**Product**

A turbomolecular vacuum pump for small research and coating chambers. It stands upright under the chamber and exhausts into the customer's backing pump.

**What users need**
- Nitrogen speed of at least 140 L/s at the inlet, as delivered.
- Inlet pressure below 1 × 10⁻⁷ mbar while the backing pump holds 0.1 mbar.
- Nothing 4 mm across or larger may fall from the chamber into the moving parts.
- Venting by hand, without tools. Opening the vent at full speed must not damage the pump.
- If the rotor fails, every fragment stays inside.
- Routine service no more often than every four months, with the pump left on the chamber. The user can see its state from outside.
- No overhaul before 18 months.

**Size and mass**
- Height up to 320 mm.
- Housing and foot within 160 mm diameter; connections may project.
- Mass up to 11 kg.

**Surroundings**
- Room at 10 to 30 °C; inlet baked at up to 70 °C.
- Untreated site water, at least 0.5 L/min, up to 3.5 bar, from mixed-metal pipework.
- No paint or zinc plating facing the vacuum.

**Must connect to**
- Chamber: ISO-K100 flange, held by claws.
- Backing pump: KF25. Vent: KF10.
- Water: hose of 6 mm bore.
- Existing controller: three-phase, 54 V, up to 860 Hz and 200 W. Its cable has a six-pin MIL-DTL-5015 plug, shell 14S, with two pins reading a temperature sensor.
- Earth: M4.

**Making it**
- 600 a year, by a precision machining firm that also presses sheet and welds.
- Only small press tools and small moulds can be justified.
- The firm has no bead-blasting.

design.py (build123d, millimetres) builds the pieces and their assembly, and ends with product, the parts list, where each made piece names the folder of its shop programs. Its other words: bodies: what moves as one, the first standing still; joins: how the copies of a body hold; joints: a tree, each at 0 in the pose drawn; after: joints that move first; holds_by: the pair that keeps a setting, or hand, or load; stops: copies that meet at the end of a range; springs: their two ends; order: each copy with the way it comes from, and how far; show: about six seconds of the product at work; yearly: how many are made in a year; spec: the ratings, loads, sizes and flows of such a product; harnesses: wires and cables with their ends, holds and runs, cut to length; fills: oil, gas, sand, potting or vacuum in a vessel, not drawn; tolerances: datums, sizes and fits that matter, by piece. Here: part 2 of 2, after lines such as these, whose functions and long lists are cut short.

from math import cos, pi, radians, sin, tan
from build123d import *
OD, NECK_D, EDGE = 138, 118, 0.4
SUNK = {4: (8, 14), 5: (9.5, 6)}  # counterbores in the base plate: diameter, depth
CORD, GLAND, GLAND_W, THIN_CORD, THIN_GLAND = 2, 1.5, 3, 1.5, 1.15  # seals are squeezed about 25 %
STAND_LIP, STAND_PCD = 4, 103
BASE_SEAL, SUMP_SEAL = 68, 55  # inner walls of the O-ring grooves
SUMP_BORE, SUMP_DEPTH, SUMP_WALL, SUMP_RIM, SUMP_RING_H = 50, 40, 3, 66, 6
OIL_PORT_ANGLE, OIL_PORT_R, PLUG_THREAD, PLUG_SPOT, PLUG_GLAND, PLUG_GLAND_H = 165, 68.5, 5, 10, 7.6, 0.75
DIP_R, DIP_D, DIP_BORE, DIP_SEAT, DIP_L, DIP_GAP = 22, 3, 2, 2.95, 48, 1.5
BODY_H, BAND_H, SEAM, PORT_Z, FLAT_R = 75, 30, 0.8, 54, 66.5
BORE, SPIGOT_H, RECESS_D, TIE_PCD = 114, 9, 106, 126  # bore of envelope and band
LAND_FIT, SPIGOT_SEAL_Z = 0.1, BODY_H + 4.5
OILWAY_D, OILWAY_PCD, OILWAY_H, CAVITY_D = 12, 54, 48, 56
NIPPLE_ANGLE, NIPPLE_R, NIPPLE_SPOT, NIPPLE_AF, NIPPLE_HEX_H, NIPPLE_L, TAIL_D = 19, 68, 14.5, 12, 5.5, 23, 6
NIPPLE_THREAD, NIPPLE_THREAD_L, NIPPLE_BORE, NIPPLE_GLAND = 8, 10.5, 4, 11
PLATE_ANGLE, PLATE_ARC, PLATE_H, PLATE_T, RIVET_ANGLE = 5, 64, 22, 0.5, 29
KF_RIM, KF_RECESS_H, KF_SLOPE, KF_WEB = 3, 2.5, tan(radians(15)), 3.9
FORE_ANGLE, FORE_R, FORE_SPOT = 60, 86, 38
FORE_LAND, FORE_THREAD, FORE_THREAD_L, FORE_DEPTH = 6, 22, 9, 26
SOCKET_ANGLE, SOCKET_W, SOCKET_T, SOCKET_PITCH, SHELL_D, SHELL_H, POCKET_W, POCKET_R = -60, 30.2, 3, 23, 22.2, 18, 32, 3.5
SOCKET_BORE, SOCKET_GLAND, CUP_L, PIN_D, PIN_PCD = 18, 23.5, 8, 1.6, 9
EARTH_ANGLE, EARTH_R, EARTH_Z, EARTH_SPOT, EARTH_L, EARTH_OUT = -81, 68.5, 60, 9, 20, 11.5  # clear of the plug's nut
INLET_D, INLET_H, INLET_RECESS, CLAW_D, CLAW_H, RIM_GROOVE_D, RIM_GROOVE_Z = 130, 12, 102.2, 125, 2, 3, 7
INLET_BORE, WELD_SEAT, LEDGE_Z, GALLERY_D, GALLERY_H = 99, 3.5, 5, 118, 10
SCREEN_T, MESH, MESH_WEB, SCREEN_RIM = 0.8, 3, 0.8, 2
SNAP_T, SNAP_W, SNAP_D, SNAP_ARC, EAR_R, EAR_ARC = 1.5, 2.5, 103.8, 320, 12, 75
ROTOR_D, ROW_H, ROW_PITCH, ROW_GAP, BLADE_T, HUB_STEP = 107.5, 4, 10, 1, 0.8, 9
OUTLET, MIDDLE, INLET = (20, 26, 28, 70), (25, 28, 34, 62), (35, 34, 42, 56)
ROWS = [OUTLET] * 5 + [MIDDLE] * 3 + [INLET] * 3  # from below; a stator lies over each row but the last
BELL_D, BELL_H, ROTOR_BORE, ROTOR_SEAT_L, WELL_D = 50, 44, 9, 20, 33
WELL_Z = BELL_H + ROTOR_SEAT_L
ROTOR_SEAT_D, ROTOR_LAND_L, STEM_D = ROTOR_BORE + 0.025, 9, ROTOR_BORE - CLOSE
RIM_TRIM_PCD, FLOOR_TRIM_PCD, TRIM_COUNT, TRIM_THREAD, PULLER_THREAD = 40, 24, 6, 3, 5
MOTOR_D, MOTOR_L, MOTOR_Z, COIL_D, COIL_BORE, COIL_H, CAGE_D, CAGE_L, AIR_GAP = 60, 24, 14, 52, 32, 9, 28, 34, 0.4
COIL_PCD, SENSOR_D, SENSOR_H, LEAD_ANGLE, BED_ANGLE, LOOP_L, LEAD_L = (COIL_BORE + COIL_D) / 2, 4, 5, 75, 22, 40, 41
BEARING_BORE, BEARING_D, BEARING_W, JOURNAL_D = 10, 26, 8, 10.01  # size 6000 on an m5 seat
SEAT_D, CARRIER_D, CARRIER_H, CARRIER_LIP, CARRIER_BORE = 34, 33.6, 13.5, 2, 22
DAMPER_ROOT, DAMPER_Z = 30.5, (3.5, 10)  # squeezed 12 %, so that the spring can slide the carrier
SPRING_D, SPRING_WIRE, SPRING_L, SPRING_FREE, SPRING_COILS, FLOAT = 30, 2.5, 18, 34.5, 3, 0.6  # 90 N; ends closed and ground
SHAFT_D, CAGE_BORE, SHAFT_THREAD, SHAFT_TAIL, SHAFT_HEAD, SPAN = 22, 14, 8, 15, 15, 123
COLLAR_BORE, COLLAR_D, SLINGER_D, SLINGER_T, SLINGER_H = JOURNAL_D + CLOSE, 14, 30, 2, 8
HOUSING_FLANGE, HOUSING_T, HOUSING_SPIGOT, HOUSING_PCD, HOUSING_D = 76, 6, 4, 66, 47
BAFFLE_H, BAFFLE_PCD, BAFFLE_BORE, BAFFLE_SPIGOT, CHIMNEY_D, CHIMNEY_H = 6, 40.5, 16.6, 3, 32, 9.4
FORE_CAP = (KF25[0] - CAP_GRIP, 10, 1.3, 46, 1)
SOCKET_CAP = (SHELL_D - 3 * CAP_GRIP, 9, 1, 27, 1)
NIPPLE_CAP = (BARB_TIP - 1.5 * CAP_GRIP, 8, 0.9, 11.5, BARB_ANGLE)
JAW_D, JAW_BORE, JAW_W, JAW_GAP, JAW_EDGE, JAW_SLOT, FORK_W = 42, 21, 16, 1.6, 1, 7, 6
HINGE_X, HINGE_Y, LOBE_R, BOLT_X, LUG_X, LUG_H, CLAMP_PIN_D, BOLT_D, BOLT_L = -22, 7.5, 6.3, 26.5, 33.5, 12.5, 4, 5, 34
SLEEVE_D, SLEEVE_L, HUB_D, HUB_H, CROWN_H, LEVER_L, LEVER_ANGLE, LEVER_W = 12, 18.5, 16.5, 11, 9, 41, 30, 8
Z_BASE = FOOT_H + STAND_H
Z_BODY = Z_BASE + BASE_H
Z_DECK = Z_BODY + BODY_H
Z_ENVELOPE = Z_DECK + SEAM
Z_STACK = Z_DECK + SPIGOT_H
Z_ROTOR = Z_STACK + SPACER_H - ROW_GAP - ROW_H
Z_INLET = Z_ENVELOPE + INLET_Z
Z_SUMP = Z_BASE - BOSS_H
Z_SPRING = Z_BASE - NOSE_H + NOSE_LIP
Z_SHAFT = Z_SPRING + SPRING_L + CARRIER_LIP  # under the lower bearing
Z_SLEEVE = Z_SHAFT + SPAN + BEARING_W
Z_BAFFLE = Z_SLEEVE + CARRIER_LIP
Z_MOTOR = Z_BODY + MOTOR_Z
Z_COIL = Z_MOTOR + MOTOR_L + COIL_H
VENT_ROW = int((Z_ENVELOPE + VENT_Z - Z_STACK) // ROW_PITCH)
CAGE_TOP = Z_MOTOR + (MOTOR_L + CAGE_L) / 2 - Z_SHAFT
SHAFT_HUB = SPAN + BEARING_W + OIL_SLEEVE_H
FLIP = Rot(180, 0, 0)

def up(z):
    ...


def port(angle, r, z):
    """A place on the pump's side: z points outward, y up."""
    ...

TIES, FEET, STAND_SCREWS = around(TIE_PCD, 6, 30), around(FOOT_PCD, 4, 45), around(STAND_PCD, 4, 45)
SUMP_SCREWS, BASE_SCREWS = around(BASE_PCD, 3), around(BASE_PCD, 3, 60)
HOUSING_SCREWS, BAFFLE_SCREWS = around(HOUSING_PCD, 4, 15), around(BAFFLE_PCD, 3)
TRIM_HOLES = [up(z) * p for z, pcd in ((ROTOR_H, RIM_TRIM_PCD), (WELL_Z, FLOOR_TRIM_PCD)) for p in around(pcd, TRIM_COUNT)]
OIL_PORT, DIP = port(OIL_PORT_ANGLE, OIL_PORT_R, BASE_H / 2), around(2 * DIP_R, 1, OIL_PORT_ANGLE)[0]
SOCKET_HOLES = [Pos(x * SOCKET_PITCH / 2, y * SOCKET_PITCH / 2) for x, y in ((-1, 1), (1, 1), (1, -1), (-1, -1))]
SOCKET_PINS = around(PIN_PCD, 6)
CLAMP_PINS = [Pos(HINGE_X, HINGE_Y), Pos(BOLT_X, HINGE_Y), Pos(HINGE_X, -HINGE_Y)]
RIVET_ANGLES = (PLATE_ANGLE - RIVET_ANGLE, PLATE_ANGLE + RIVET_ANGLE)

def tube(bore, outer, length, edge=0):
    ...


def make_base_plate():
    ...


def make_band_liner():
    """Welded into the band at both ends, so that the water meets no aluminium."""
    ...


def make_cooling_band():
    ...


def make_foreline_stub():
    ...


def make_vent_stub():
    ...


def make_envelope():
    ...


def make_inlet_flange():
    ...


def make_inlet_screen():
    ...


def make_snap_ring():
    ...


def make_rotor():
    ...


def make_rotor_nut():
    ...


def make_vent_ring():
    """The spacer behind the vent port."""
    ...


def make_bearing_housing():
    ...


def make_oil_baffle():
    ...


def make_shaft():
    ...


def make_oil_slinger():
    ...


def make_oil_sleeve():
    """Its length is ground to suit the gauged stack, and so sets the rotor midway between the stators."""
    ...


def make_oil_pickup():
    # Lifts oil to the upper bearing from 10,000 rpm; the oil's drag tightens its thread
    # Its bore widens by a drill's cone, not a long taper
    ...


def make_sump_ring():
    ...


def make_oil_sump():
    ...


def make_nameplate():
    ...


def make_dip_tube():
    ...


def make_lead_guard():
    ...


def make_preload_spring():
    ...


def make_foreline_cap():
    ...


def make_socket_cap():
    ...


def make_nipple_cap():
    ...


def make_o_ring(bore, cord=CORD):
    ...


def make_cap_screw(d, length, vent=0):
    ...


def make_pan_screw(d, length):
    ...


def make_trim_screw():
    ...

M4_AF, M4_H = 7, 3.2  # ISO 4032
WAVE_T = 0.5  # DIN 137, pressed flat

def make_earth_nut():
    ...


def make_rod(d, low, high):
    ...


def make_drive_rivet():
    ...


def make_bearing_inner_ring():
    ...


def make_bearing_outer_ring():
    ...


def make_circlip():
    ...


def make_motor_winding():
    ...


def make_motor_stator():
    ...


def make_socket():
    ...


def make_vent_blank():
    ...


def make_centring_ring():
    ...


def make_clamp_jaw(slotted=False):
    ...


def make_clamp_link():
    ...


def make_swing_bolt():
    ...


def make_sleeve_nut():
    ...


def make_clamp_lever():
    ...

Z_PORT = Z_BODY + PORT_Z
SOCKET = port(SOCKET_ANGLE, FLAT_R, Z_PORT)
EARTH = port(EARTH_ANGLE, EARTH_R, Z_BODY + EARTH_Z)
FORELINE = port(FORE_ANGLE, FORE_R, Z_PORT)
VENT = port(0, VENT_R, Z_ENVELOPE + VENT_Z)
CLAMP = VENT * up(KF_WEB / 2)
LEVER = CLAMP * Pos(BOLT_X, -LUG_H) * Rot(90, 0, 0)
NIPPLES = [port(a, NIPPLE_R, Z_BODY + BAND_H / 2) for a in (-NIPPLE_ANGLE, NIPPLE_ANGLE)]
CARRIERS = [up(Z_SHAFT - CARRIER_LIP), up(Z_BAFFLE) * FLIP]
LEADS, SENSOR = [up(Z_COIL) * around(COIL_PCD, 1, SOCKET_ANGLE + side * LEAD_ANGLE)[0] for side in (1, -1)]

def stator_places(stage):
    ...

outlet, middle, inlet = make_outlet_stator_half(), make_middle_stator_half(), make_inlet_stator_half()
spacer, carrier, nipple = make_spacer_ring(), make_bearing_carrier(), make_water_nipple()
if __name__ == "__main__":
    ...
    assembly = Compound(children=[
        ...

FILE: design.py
        *[up(Z_BASE - STAND_LIP) * p * FLIP * make_cap_screw(4, 10) for p in STAND_SCREWS],  # Stand screw
        up(Z_BASE) * make_base_plate(),  # Base plate-1
        up(Z_BODY + GLAND / 2) * make_o_ring(BASE_SEAL),  # Base O-ring-1
        *[up(Z_SUMP + SUNK[4][1]) * p * FLIP * make_cap_screw(4, 12) for p in BASE_SCREWS],  # Base screw
        up(Z_SUMP) * FLIP * make_oil_sump(),  # Oil sump-1
        up(Z_SUMP + GLAND / 2) * make_o_ring(SUMP_SEAL),  # Sump O-ring-1
        up(Z_SUMP - SUMP_DEPTH + DIP_GAP) * DIP * make_dip_tube(),  # Dip tube-1
        up(Z_BASE) * OIL_PORT * make_pan_screw(PLUG_THREAD, 8),  # Oil plug-1
        up(Z_BASE) * OIL_PORT * up(-PLUG_GLAND_H / 2) * make_o_ring(PLUG_THREAD, 1),  # Plug O-ring-1
        up(Z_SUMP - SUMP_RING_H) * make_sump_ring(),  # Sump ring-1
        *[up(Z_SUMP - SUMP_RING_H) * p * FLIP * make_cap_screw(6, 16) for p in SUMP_SCREWS],  # Sump screw
        up(Z_BODY) * make_cooling_band(),  # Cooling band-1
        up(Z_BODY + BAND_H / 2) * make_band_liner(),  # Band liner-1
        *[p * Rot(0, 0, 30) * nipple for p in NIPPLES],  # Water nipple
        *[p * up(-THIN_GLAND / 2) * make_o_ring(7.5, THIN_CORD) for p in NIPPLES],  # Nipple O-ring
        *[p * up(NIPPLE_L + EDGE - NIPPLE_CAP[1]) * make_nipple_cap() for p in NIPPLES],  # Nipple cap
        FORELINE * make_foreline_stub(),  # Foreline stub-1
        port(FORE_ANGLE, FLAT_R - FORE_LAND / 2, Z_PORT) * make_o_ring(21.5, THIN_CORD),  # Foreline O-ring-1
        FORELINE * up(EDGE - FORE_CAP[1]) * make_foreline_cap(),  # Foreline cap-1
        SOCKET * make_socket(),  # Socket-1
        SOCKET * up(-GLAND / 2) * make_o_ring(SOCKET_BORE),  # Socket O-ring-1
        *[SOCKET * p * up(SOCKET_T) * make_pan_screw(3, 10) for p in SOCKET_HOLES],  # Socket screw
        EARTH * up(EARTH_OUT) * make_rod(4, -EARTH_L, 0),  # Earth stud-1
        EARTH * make_earth_nut(),  # Stud nut-1
        *[EARTH * up(k * M4_H) * make_earth_nut() for k in (1, 2)],  # Earth nut
        SOCKET * up(SHELL_H + EDGE - SOCKET_CAP[1]) * make_socket_cap(),  # Socket cap-1
        up(Z_PORT) * Rot(0, 0, PLATE_ANGLE) * make_nameplate(),  # Nameplate-1
        *[port(a, OD / 2 + PLATE_T, Z_PORT) * make_drive_rivet() for a in RIVET_ANGLES],  # Drive rivet
        up(Z_MOTOR) * make_motor_stator(),  # Motor stator-1
        up(Z_MOTOR) * make_motor_winding(),  # Motor winding-1
        SENSOR * make_rod(SENSOR_D, 0, SENSOR_H),  # Thermistor-1
        up(Z_MOTOR + MOTOR_L) * make_lead_guard(),  # Lead guard-1
        up(Z_SHAFT + CAGE_TOP - CAGE_L) * tube(CAGE_BORE, CAGE_D, CAGE_L, EDGE),  # Motor cage-1
        up(Z_SHAFT) * make_shaft(),  # Shaft-1
        up(Z_SHAFT) * make_oil_pickup(),  # Oil pickup-1
        up(Z_SHAFT + SPAN - SLINGER_H) * make_oil_slinger(),  # Oil slinger-1
        up(Z_SLEEVE) * make_oil_sleeve(),  # Oil sleeve-1
        *[p * carrier for p in CARRIERS],  # Bearing carrier
        *[p * up(CARRIER_LIP) * make_bearing_inner_ring() for p in CARRIERS],  # Bearing inner ring
        *[p * up(CARRIER_LIP) * make_bearing_outer_ring() for p in CARRIERS],  # Bearing outer ring
        *[p * up(CARRIER_LIP + BEARING_W) * make_circlip() for p in CARRIERS],  # Circlip
        *[p * up(z) * make_o_ring(DAMPER_ROOT) for p in CARRIERS for z in DAMPER_Z],  # Damping ring
        up(Z_SPRING) * make_preload_spring(),  # Preload spring-1
        up(Z_DECK) * make_bearing_housing(),  # Bearing housing-1
        *[up(Z_DECK + HOUSING_T) * p * tube(4.3, 9, WAVE_T) for p in HOUSING_SCREWS],  # Housing washer
        *[up(Z_DECK + HOUSING_T + WAVE_T) * p * make_cap_screw(4, 14, vent=1) for p in HOUSING_SCREWS],  # Housing screw
        up(Z_BAFFLE) * make_oil_baffle(),  # Oil baffle-1
        *[up(Z_BAFFLE + BAFFLE_H) * p * tube(3.2, 7, WAVE_T) for p in BAFFLE_SCREWS],  # Baffle washer
        *[up(Z_BAFFLE + BAFFLE_H + WAVE_T) * p * make_cap_screw(3, 10) for p in BAFFLE_SCREWS],  # Baffle screw
        up(Z_ROTOR) * make_rotor(),  # Rotor-1
        up(Z_ROTOR + WELL_Z) * make_rotor_nut(),  # Rotor nut-1
        *[up(Z_ROTOR) * p * make_trim_screw() for p in TRIM_HOLES[::TRIM_COUNT // 2]],  # Trim screw
        *[up(Z_STACK + k * ROW_PITCH) * spacer for k in range(len(ROWS)) if k != VENT_ROW],  # Spacer ring
        up(Z_STACK + VENT_ROW * ROW_PITCH) * make_vent_ring(),  # Vent ring-1
        *[p * outlet for p in stator_places(OUTLET)],  # Outlet stator half
        *[p * middle for p in stator_places(MIDDLE)],  # Middle stator half
        *[p * inlet for p in stator_places(INLET)],  # Inlet stator half
        up(Z_ENVELOPE) * make_envelope(),  # Envelope-1
        up(Z_BODY + SPIGOT_SEAL_Z) * make_o_ring(BORE - 2 * GLAND),  # Envelope O-ring-1
        *[up(Z_BASE + SUNK[5][1]) * p * FLIP * make_cap_screw(5, 90) for p in TIES],  # Envelope screw
        up(Z_INLET) * make_inlet_flange(),  # Inlet flange-1
        up(Z_INLET + LEDGE_Z) * make_inlet_screen(),  # Inlet screen-1
        up(Z_INLET + LEDGE_Z + SCREEN_T + SNAP_T / 2) * make_snap_ring(),  # Snap ring-1
        VENT * make_vent_stub(),  # Vent stub-1
        CLAMP * make_centring_ring(),  # Centring ring-1
        CLAMP * make_o_ring(15, 5),  # Vent O-ring-1
        VENT * up(KF_WEB) * FLIP * make_vent_blank(),  # Vent blank-1
        CLAMP * make_clamp_jaw(),  # Clamp jaw-1
        CLAMP * FLIP * make_clamp_jaw(slotted=True),  # Lower clamp jaw-1
        CLAMP * Pos(HINGE_X, 0) * make_clamp_link(),  # Clamp link-1
        *[CLAMP * p * make_rod(CLAMP_PIN_D, -JAW_W / 2 - EDGE, JAW_W / 2 + EDGE) for p in CLAMP_PINS],  # Clamp pin
        CLAMP * Pos(BOLT_X, HINGE_Y) * make_swing_bolt(),  # Swing bolt-1
        LEVER * make_sleeve_nut(),  # Sleeve nut-1
        LEVER * make_clamp_lever(),  # Clamp lever-1
    ])


def copies(name, count):
    return [f"{name}-{k + 1}" for k in range(count)]


def at(place, z=0):
    return list((place * up(z)).position)


def outward(place):
    return list(place.z_axis.direction)


def put(names, way, travel):
    return {"put": [names] if isinstance(names, str) else names, "from": way, "travel": travel}


ABOVE, BELOW, FRONT = [0, 0, 1], [0, 0, -1], [0, -1, 0]
AL, STAINLESS, SHEET_AL = "aluminium 6061-T6", "stainless steel 304L", "aluminium 5052-H32"
ALLOY, HARD_STRIP = "alloy steel 42CrMo4", "stainless spring steel 301"
MATT, NATURAL = "#989a96 matt stainless", "#dde6ee plastic"  # the matt finish is tumbled, not bead-blasted
MADE = {
    "Body": (AL, "aluminium"), "Stand": (AL, "aluminium"), "Base plate": (AL, "aluminium"), "Sump ring": (AL, "aluminium"),
    "Bearing housing": (AL, "aluminium"), "Oil baffle": (AL, "aluminium"), "Spacer ring": (AL, "aluminium"), "Vent ring": (AL, "aluminium"),
    "Rotor": ("aluminium 7075-T6", "aluminium"), "Oil pickup": ("aluminium 7075-T6", "aluminium"),
    "Outlet stator half": (SHEET_AL, "aluminium"), "Middle stator half": (SHEET_AL, "aluminium"),
    "Inlet stator half": (SHEET_AL, "aluminium"), "Nameplate": (SHEET_AL, "aluminium"),
    "Envelope": (STAINLESS, MATT), "Cooling band": (STAINLESS, MATT),
    "Inlet flange": (STAINLESS, "stainless"), "Vent stub": (STAINLESS, "stainless"), "Foreline stub": (STAINLESS, "stainless"),
    "Inlet screen": (HARD_STRIP, "stainless"), "Water nipple": (STAINLESS, "stainless"), "Bearing carrier": (STAINLESS, "stainless"),
    "Oil slinger": (ALLOY, "ground steel"), "Oil sleeve": (ALLOY, "ground steel"),
    "Preload spring": ("stainless steel 304", "stainless"), "Shaft": (ALLOY, "ground steel"),
    "Oil sump": ("PSU", "clear"), "Snap ring": (HARD_STRIP, "stainless"), "Rotor nut": (STAINLESS, "stainless"),
    "Band liner": (STAINLESS, "stainless"), "Dip tube": (STAINLESS, "stainless"), "Lead guard": ("G10 laminate", "#b9c79a plastic"),
}
MOTOR = "frameless induction motor 60 x 24, two-pole, three-phase 54 V 860 Hz 200 W, for vacuum"
KF_CLAMP = "KF clamp KF10/16, hinged, with clamping lever"
BEARING = "open hybrid deep groove ball bearing 10 x 26 x 8, class P4, clearance C4, phenolic cage, 85,000 rpm in oil"
FKM = {"material": "rubber FKM", "finish": "black rubber"}
A2 = {"material": "stainless steel 304", "finish": "stainless"}
LDPE = {"material": "LDPE", "finish": NATURAL}


def thread(male, d, low, high, pitch):
    return {"male": male, "d": d, "pitch": pitch, "from": low, "to": high}


pieces = {name: {"folder": name.lower().replace(" ", "_"), "material": material, "finish": finish} for name, (material, finish) in MADE.items()}
pieces |= {
    "Foot": {"bought": "FOOT 10x3"},
    "Stand screw": {"bought": "ISO4762 M4x10", **A2}, "Base screw": {"bought": "ISO4762 M4x12", **A2},
    "Sump screw": {"bought": "ISO4762 M6x16", **A2}, "Oil plug": {"bought": "ISO7045 M5x8", **A2},
    "Baffle screw": {"bought": "ISO4762 M3x10", **A2}, "Envelope screw": {"bought": "ISO4762 M5x90", **A2},
    "Socket screw": {"bought": "ISO7045 M3x10", **A2}, "Earth stud": {"bought": "ROD M4x20", **A2},
    "Stud nut": {"bought": "ISO4032 M4", **A2}, "Earth nut": {"bought": "ISO4032 M4", "material": "brass", "finish": "brass"},
    "Housing screw": {"bought": "vented socket cap screw M4 x 14", "grams": 2, "threads": [thread(True, 4, [0, 0, 0], [0, 0, -14], 0.7)], **A2},
    "Trim screw": {"bought": "vented set screw M3 x 4", "grams": 0.15, "threads": [thread(True, TRIM_THREAD, [0, 0, 0], [0, 0, -4], 0.5)], **A2},
    "Housing washer": {"bought": "DIN137 M4", **A2}, "Baffle washer": {"bought": "DIN137 M3", **A2},
    "Drive rivet": {"bought": "grooved pin 2 x 4, round head, stainless, ISO 8746", "grams": 0.15, **A2},
    # These three are stretched about 2 % as they sit, so that they cling to their grooves
    "Base O-ring": {"bought": "ORING 67x2", **FKM}, "Sump O-ring": {"bought": "ORING 54x2", **FKM}, "Envelope O-ring": {"bought": "ORING 109x2", **FKM},
    "Foreline O-ring": {"bought": "ORING 21.5x1.5", **FKM}, "Socket O-ring": {"bought": "ORING 18x2", **FKM},
    "Damping ring": {"bought": "ORING 30.5x2", **FKM}, "Plug O-ring": {"bought": "ORING 5x1", **FKM},
    "Nipple O-ring": {"bought": "ORING 7.5x1.5", **FKM},
    "Foreline cap": {"bought": "protective cap for a KF25 flange", "grams": 3.3, **LDPE},
    "Socket cap": {"bought": "protective cap for connector shell 14S", "grams": 1.2, **LDPE},
    "Nipple cap": {"bought": "tapered protective cap for a 6 mm hose tail", "grams": 0.3, **LDPE},
    "Bearing inner ring": {"bought": BEARING, "material": "bearing steel 100Cr6", "finish": "ground steel", "grams": 7},
    "Bearing outer ring": {"bought": BEARING, "material": "bearing steel 100Cr6", "finish": "ground steel", "grams": 10},
    "Circlip": {"bought": "bore circlip DIN 472 26 x 1.2, groove 27.2 x 1.3", "material": "spring steel", "finish": "steel", "grams": 1.6, "flexible": True},
    "Motor stator": {"bought": MOTOR, "material": "laminated silicon steel", "finish": "steel", "grams": 310},
    "Motor winding": {"bought": MOTOR, "material": "copper, varnished", "finish": "copper", "grams": 170},
    "Motor cage": {"bought": MOTOR, "material": "laminated steel with copper bars", "finish": "steel", "grams": 125},
    "Thermistor": {"bought": "NTC thermistor 10 k, ceramic case, PTFE leads", "material": "ceramic", "finish": "white", "grams": 0.3},
    "Socket": {"bought": "hermetic socket MIL-DTL-5015 14S-6, six pins, 200 V 10 A, solder cups", "grams": 40, **A2},
    "Centring ring": {"bought": "centring ring DN10 ISO-KF, stainless", "grams": 4.1, **A2}, "Vent O-ring": {"bought": "ORING 15x5", **FKM},
    "Vent blank": {"bought": "flat-backed blank DN10 ISO-KF, stainless", "grams": 20, **A2},
    **{name: {"bought": KF_CLAMP, "material": "aluminium", "finish": "black paint", "grams": 20} for name in ("Clamp jaw", "Lower clamp jaw")},
    "Clamp link": {"bought": KF_CLAMP, "material": "steel", "finish": "blackened steel", "grams": 7},
    "Clamp pin": {"bought": KF_CLAMP, "grams": 1.6, **A2},
    "Swing bolt": {"bought": KF_CLAMP, "material": "steel", "finish": "blackened steel", "grams": 6,
                   "threads": [thread(True, BOLT_D, [0, -LUG_H, 0], [0, -BOLT_L, 0], 0.8)]},
    "Sleeve nut": {"bought": KF_CLAMP, "material": "steel", "finish": "blackened steel", "grams": 22,
                   "threads": [thread(False, BOLT_D, [0, 0, 0], [0, 0, SLEEVE_L], 0.8)]},
    "Clamp lever": {"bought": KF_CLAMP, "material": "PA6-GF30", "finish": "#f4512c plastic", "grams": 7},
}

STATORS = copies("Outlet stator half", 10) + copies("Middle stator half", 6) + copies("Inlet stator half", 4)
STATOR_WAYS = [list(p.y_axis.direction) for stage in (OUTLET, MIDDLE, INLET) for p in stator_places(stage)]
RINGS = copies("Spacer ring", len(ROWS) - 1)
RINGS.insert(VENT_ROW, "Vent ring-1")
stack_steps = [put(RINGS[0], ABOVE, 120)]
for k, (half, way) in enumerate(zip(STATORS, STATOR_WAYS)):
    stack_steps += [put(half, way, 70)] + [put(RINGS[k // 2 + 1], ABOVE, 120)] * (k % 2)


def cartridge(k, mouth):
    return {"group": f"cartridge {k}", "steps": [
        {"put": [f"Bearing carrier-{k}"]}, put([f"Bearing inner ring-{k}", f"Bearing outer ring-{k}"], mouth, 20),
        put(f"Circlip-{k}", mouth, 10), put([f"Damping ring-{2 * k - 1}", f"Damping ring-{2 * k}"], mouth, 20)]}


def harness(name, unit, place, side, pins, wires):
    """Soldered with the socket held off its seat; the slack is then bedded in epoxy on the end turns, clear of the spindle."""
    bed = port(SOCKET_ANGLE + side * BED_ANGLE, COIL_PCD / 2 + 1, Z_COIL + 1.5)
    loop = at(port(SOCKET_ANGLE + side * LEAD_ANGLE * 0.8, COIL_PCD / 2 + 2, Z_COIL + LOOP_L * 0.4))
    cups = {str(k + 1): at(SOCKET * SOCKET_PINS[pin], -CUP_L) for k, pin in enumerate(pins)}
    middle = [sum(axis) / len(pins) for axis in zip(*cups.values())]
    return {"name": name, "after": "Thermistor-1",
            "ends": {"unit": {"on": unit, "by": "lead", "at": at(place), "out": ABOVE, "row": list(place.x_axis.direction), "pitch": 2},
                     "socket": {"on": "Socket-1", "by": "solder", "at": middle, "out": outward(SOCKET * FLIP), "pins": cups}},
            "holds": {"bed": {"by": "glue", "on": "Motor winding-1", "at": at(bed), "along": outward(bed * Rot(0, -side * 60, 0)), "after": "Socket-1"}},
            "runs": [["unit", LOOP_L, loop, "bed", LEAD_L, at(SOCKET, CAVITY_D / 2 - FLAT_R + 4), "socket"]],
            "wires": [[net, f"unit.{k + 1}", f"socket.{k + 1}", wire, amps] for k, (net, wire, amps) in enumerate(wires)]}


product = {
    "name": "Turbomolecular vacuum pump, ISO-K100",
    "yearly": 600,
    "pieces": pieces,
    "bodies": {"frame": ["Body-1"],
               "rotor": ["Rotor-1", "Shaft-1", "Motor cage-1", "Oil pickup-1", "Oil slinger-1", "Oil sleeve-1", "Rotor nut-1",
                         *copies("Trim screw", 4), *copies("Bearing inner ring", 2)],
               "nut": ["Sleeve nut-1"], "lever": ["Clamp lever-1"]},
    "joins": [["Inlet flange-1", "Envelope-1", "weld"], ["Vent stub-1", "Envelope-1", "weld"],  # TIG, from inside
              ["Band liner-1", "Cooling band-1", "weld"],  # TIG seal welds, leg 1.5
              ["Foreline stub-1", "Body-1", "glue"], ["Lead guard-1", "Motor winding-1", "glue"], ["Dip tube-1", "Base plate-1", "press"],
              # Body, cage and rotor are warmed to make their fits, not pressed
              ["Motor stator-1", "Body-1", "press"], ["Thermistor-1", "Motor winding-1", "glue"],
              *[[name, "Shaft-1", "press"] for name in ("Rotor-1", "Motor cage-1", *copies("Bearing inner ring", 2))],
              *[[name, "Body-1", "press"] for name in copies("Drive rivet", 2)],
              *[[name, "Stand-1", "glue"] for name in copies("Foot", 4)],
              ["Snap ring-1", "Inlet flange-1", "snap"], *[[f"Circlip-{k}", f"Bearing carrier-{k}", "snap"] for k in (1, 2)],
              ["Foreline cap-1", "Foreline stub-1", "snap"], ["Socket cap-1", "Socket-1", "press"],
              *[[f"Nipple cap-{k}", f"Water nipple-{k}", "press"] for k in (1, 2)],
              ["Clamp jaw-1", "Vent stub-1", "clamp"], ["Clamp jaw-1", "Vent blank-1", "clamp"]],
    "joints": [{"name": "spin", "type": "hinge", "on": "frame", "moves": "rotor", "at": [0, 0, Z_SHAFT], "axis": BELOW},
               # The lever can't pass the body: it is lifted and set back on its ratchet, and then slackens the nut.
               {"name": "slacken", "type": "screw", "on": "frame", "moves": "nut", "at": at(LEVER), "axis": BELOW, "pitch": 0.8,
                "range": [0, 210], "after": {"ratchet": 210}},
               {"name": "ratchet", "type": "hinge", "on": "nut", "moves": "lever", "at": at(LEVER), "axis": ABOVE, "range": [0, 210],
                "holds_by": ["Sleeve nut-1", "Clamp lever-1"]}],
    "stops": [{"joint": "slacken", "at": 0, "between": ["Sleeve nut-1", "Lower clamp jaw-1"]}],
    "springs": [{"copy": "Preload spring-1", "from": ["frame", [0, 0, Z_SPRING]], "to": ["frame", [0, 0, Z_SPRING + SPRING_L]]}],
    "harnesses": [harness("Motor leads", "Motor winding-1", LEADS, 1, (0, 1, 2), [("U", "AWG22 red PTFE", 2.7), ("V", "AWG22 white PTFE", 2.7), ("W", "AWG22 black PTFE", 2.7)]),
                  harness("Sensor leads", "Thermistor-1", SENSOR * up(SENSOR_H), -1, (4, 5), [("T1", "AWG26 yellow PTFE", 0.01), ("T2", "AWG26 yellow PTFE", 0.01)])],
    "order": [
        {"put": ["Body-1"]}, put(["Motor stator-1", "Motor winding-1"], BELOW, 60), put("Thermistor-1", ABOVE, 50),
        *[put(names, outward(SOCKET), 30) for names in ("Socket O-ring-1", "Socket-1", copies("Socket screw", 4))], put("Lead guard-1", ABOVE, 50),
        *[put(name, outward(EARTH), 20) for name in ("Earth stud-1", "Stud nut-1", "Earth nut-1", "Earth nut-2")],
        {"group": "foreline", "steps": [{"put": ["Foreline stub-1"]}, put("Foreline O-ring-1", outward(FORELINE * FLIP), 20)]},
        put("@foreline", outward(FORELINE), 30),
        {"group": "jacket", "steps": [{"put": ["Cooling band-1"]}, put("Band liner-1", ABOVE, 40)]}, put("@jacket", BELOW, 40),
        *[put(f"{name}-{k + 1}", outward(p), 20) for k, p in enumerate(NIPPLES) for name in ("Nipple O-ring", "Water nipple")],
        put("Bearing housing-1", ABOVE, 20), put(copies("Housing washer", 4), ABOVE, 60), put(copies("Housing screw", 4), ABOVE, 60),
        cartridge(2, BELOW),
        {"group": "spindle", "steps": [{"put": ["Shaft-1"]}, put("Motor cage-1", BELOW, 70), put("Oil slinger-1", ABOVE, 80),
                                       put("@cartridge 2", ABOVE, 80), put("Oil sleeve-1", ABOVE, 60)]},
        put("@spindle", ABOVE, 150), put("Oil baffle-1", ABOVE, 60), put(copies("Baffle washer", 3), ABOVE, 20), put(copies("Baffle screw", 3), ABOVE, 20),
        cartridge(1, ABOVE), put("@cartridge 1", BELOW, 30), put("Oil pickup-1", BELOW, 20),
        {"group": "base", "steps": [{"put": ["Base plate-1"]}, put("Dip tube-1", BELOW, 30)]},
        put("Preload spring-1", BELOW, 50), put("Base O-ring-1", BELOW, 60), put("@base", BELOW, 60), put(copies("Base screw", 3), BELOW, 40),
        put("Rotor-1", ABOVE, 100), put("Rotor nut-1", ABOVE, 45), put(copies("Trim screw", 4), ABOVE, 50),
        put("Envelope O-ring-1", ABOVE, 120), *stack_steps,
        {"group": "envelope", "steps": [{"put": ["Envelope-1"]}, put("Vent stub-1", FRONT, 20), put("Inlet flange-1", ABOVE, 10)]},
        put("@envelope", ABOVE, 130), put(copies("Envelope screw", 6), BELOW, 100),
        put("Sump O-ring-1", BELOW, 40), put("Oil sump-1", BELOW, 40), put("Sump ring-1", BELOW, 50), put(copies("Sump screw", 3), BELOW, 30),
        put("Stand-1", BELOW, 60), put(copies("Stand screw", 4), BELOW, 70), put(copies("Foot", 4), BELOW, 10),
        *[put(name, outward(OIL_PORT), 20) for name in ("Plug O-ring-1", "Oil plug-1")],
        *[put(name, FRONT, 10) for name in ("Centring ring-1", "Vent O-ring-1", "Vent blank-1")],
        put(["Clamp jaw-1", "Clamp link-1", "Clamp pin-1", "Clamp pin-2", "Swing bolt-1"], ABOVE, 40),
        put("Lower clamp jaw-1", BELOW, 30), put("Clamp pin-3", FRONT, 20), put(["Sleeve nut-1", "Clamp lever-1"], BELOW, 20),
        put("Inlet screen-1", ABOVE, 20), put("Snap ring-1", ABOVE, 20),
        put("Nameplate-1", FRONT, 8), *[put(f"Drive rivet-{k + 1}", outward(port(a, 0, 0)), 8) for k, a in enumerate(RIVET_ANGLES)],
        put("Foreline cap-1", outward(FORELINE), 20), put("Socket cap-1", outward(SOCKET), 20),
        *[put(f"Nipple cap-{k + 1}", outward(p), 20) for k, p in enumerate(NIPPLES)],
    ],
    "show": [*[{"move": move, "seconds": 0.7} for move in ({"ratchet": 180}, {"slacken": 180}, {"slacken": 0}, {"ratchet": 0})],
             {"move": {"spin": 1080}, "seconds": 3.5, "steady": True}],
    # Rotor and shaft are gauged and paired, so that their fit is as drawn within 0.002
    "tolerances": {"Rotor": {"features": [{"at": [0, 0, BELL_H + ROTOR_LAND_L / 2], "size": "H5"}]},
                   "Shaft": {"features": [{"at": [ROTOR_SEAT_D / 2, 0, SHAFT_HUB + ROTOR_LAND_L / 2], "size": [0, 0.006]}]}},
    "fills": [{"in": "Oil sump-1", "of": "mineral oil", "litres": 0.035}],
    "spec": {"mates": [["Inlet flange-1", "ISO-K100 flange", [0, 0, Z_INLET + INLET_H], ABOVE],
                       ["Foreline stub-1", "KF25 flange", at(FORELINE), outward(FORELINE)],
                       ["Vent stub-1", "KF10 flange", at(VENT), FRONT]],
             "vacuum": ["Envelope-1", "Body-1", "Base plate-1", "Oil sump-1"], "mbar": 1e-8, "bake_c": 80,  # both at the inlet
             "wetted": ["Cooling band-1", "Band liner-1", *copies("Water nipple", 2), *copies("Nipple O-ring", 2)],
             "range_c": [5, 35], "rpm": 51000, "volts": 54, "watts": 200, "grams": 9900,  # 200 W for two minutes of run-up, then about 60
             "size": [None, None, Z_INLET + INLET_H],
             "flows": [{"of": "water", "bar": 4, "in": at(NIPPLES[0], NIPPLE_L - 2), "out": at(NIPPLES[1], NIPPLE_L - 2), "bore": NIPPLE_BORE},
                       {"of": "air", "bar": 0, "in": [0, 0, Z_INLET], "out": at(FORELINE, -KF_RIM)}]},
}
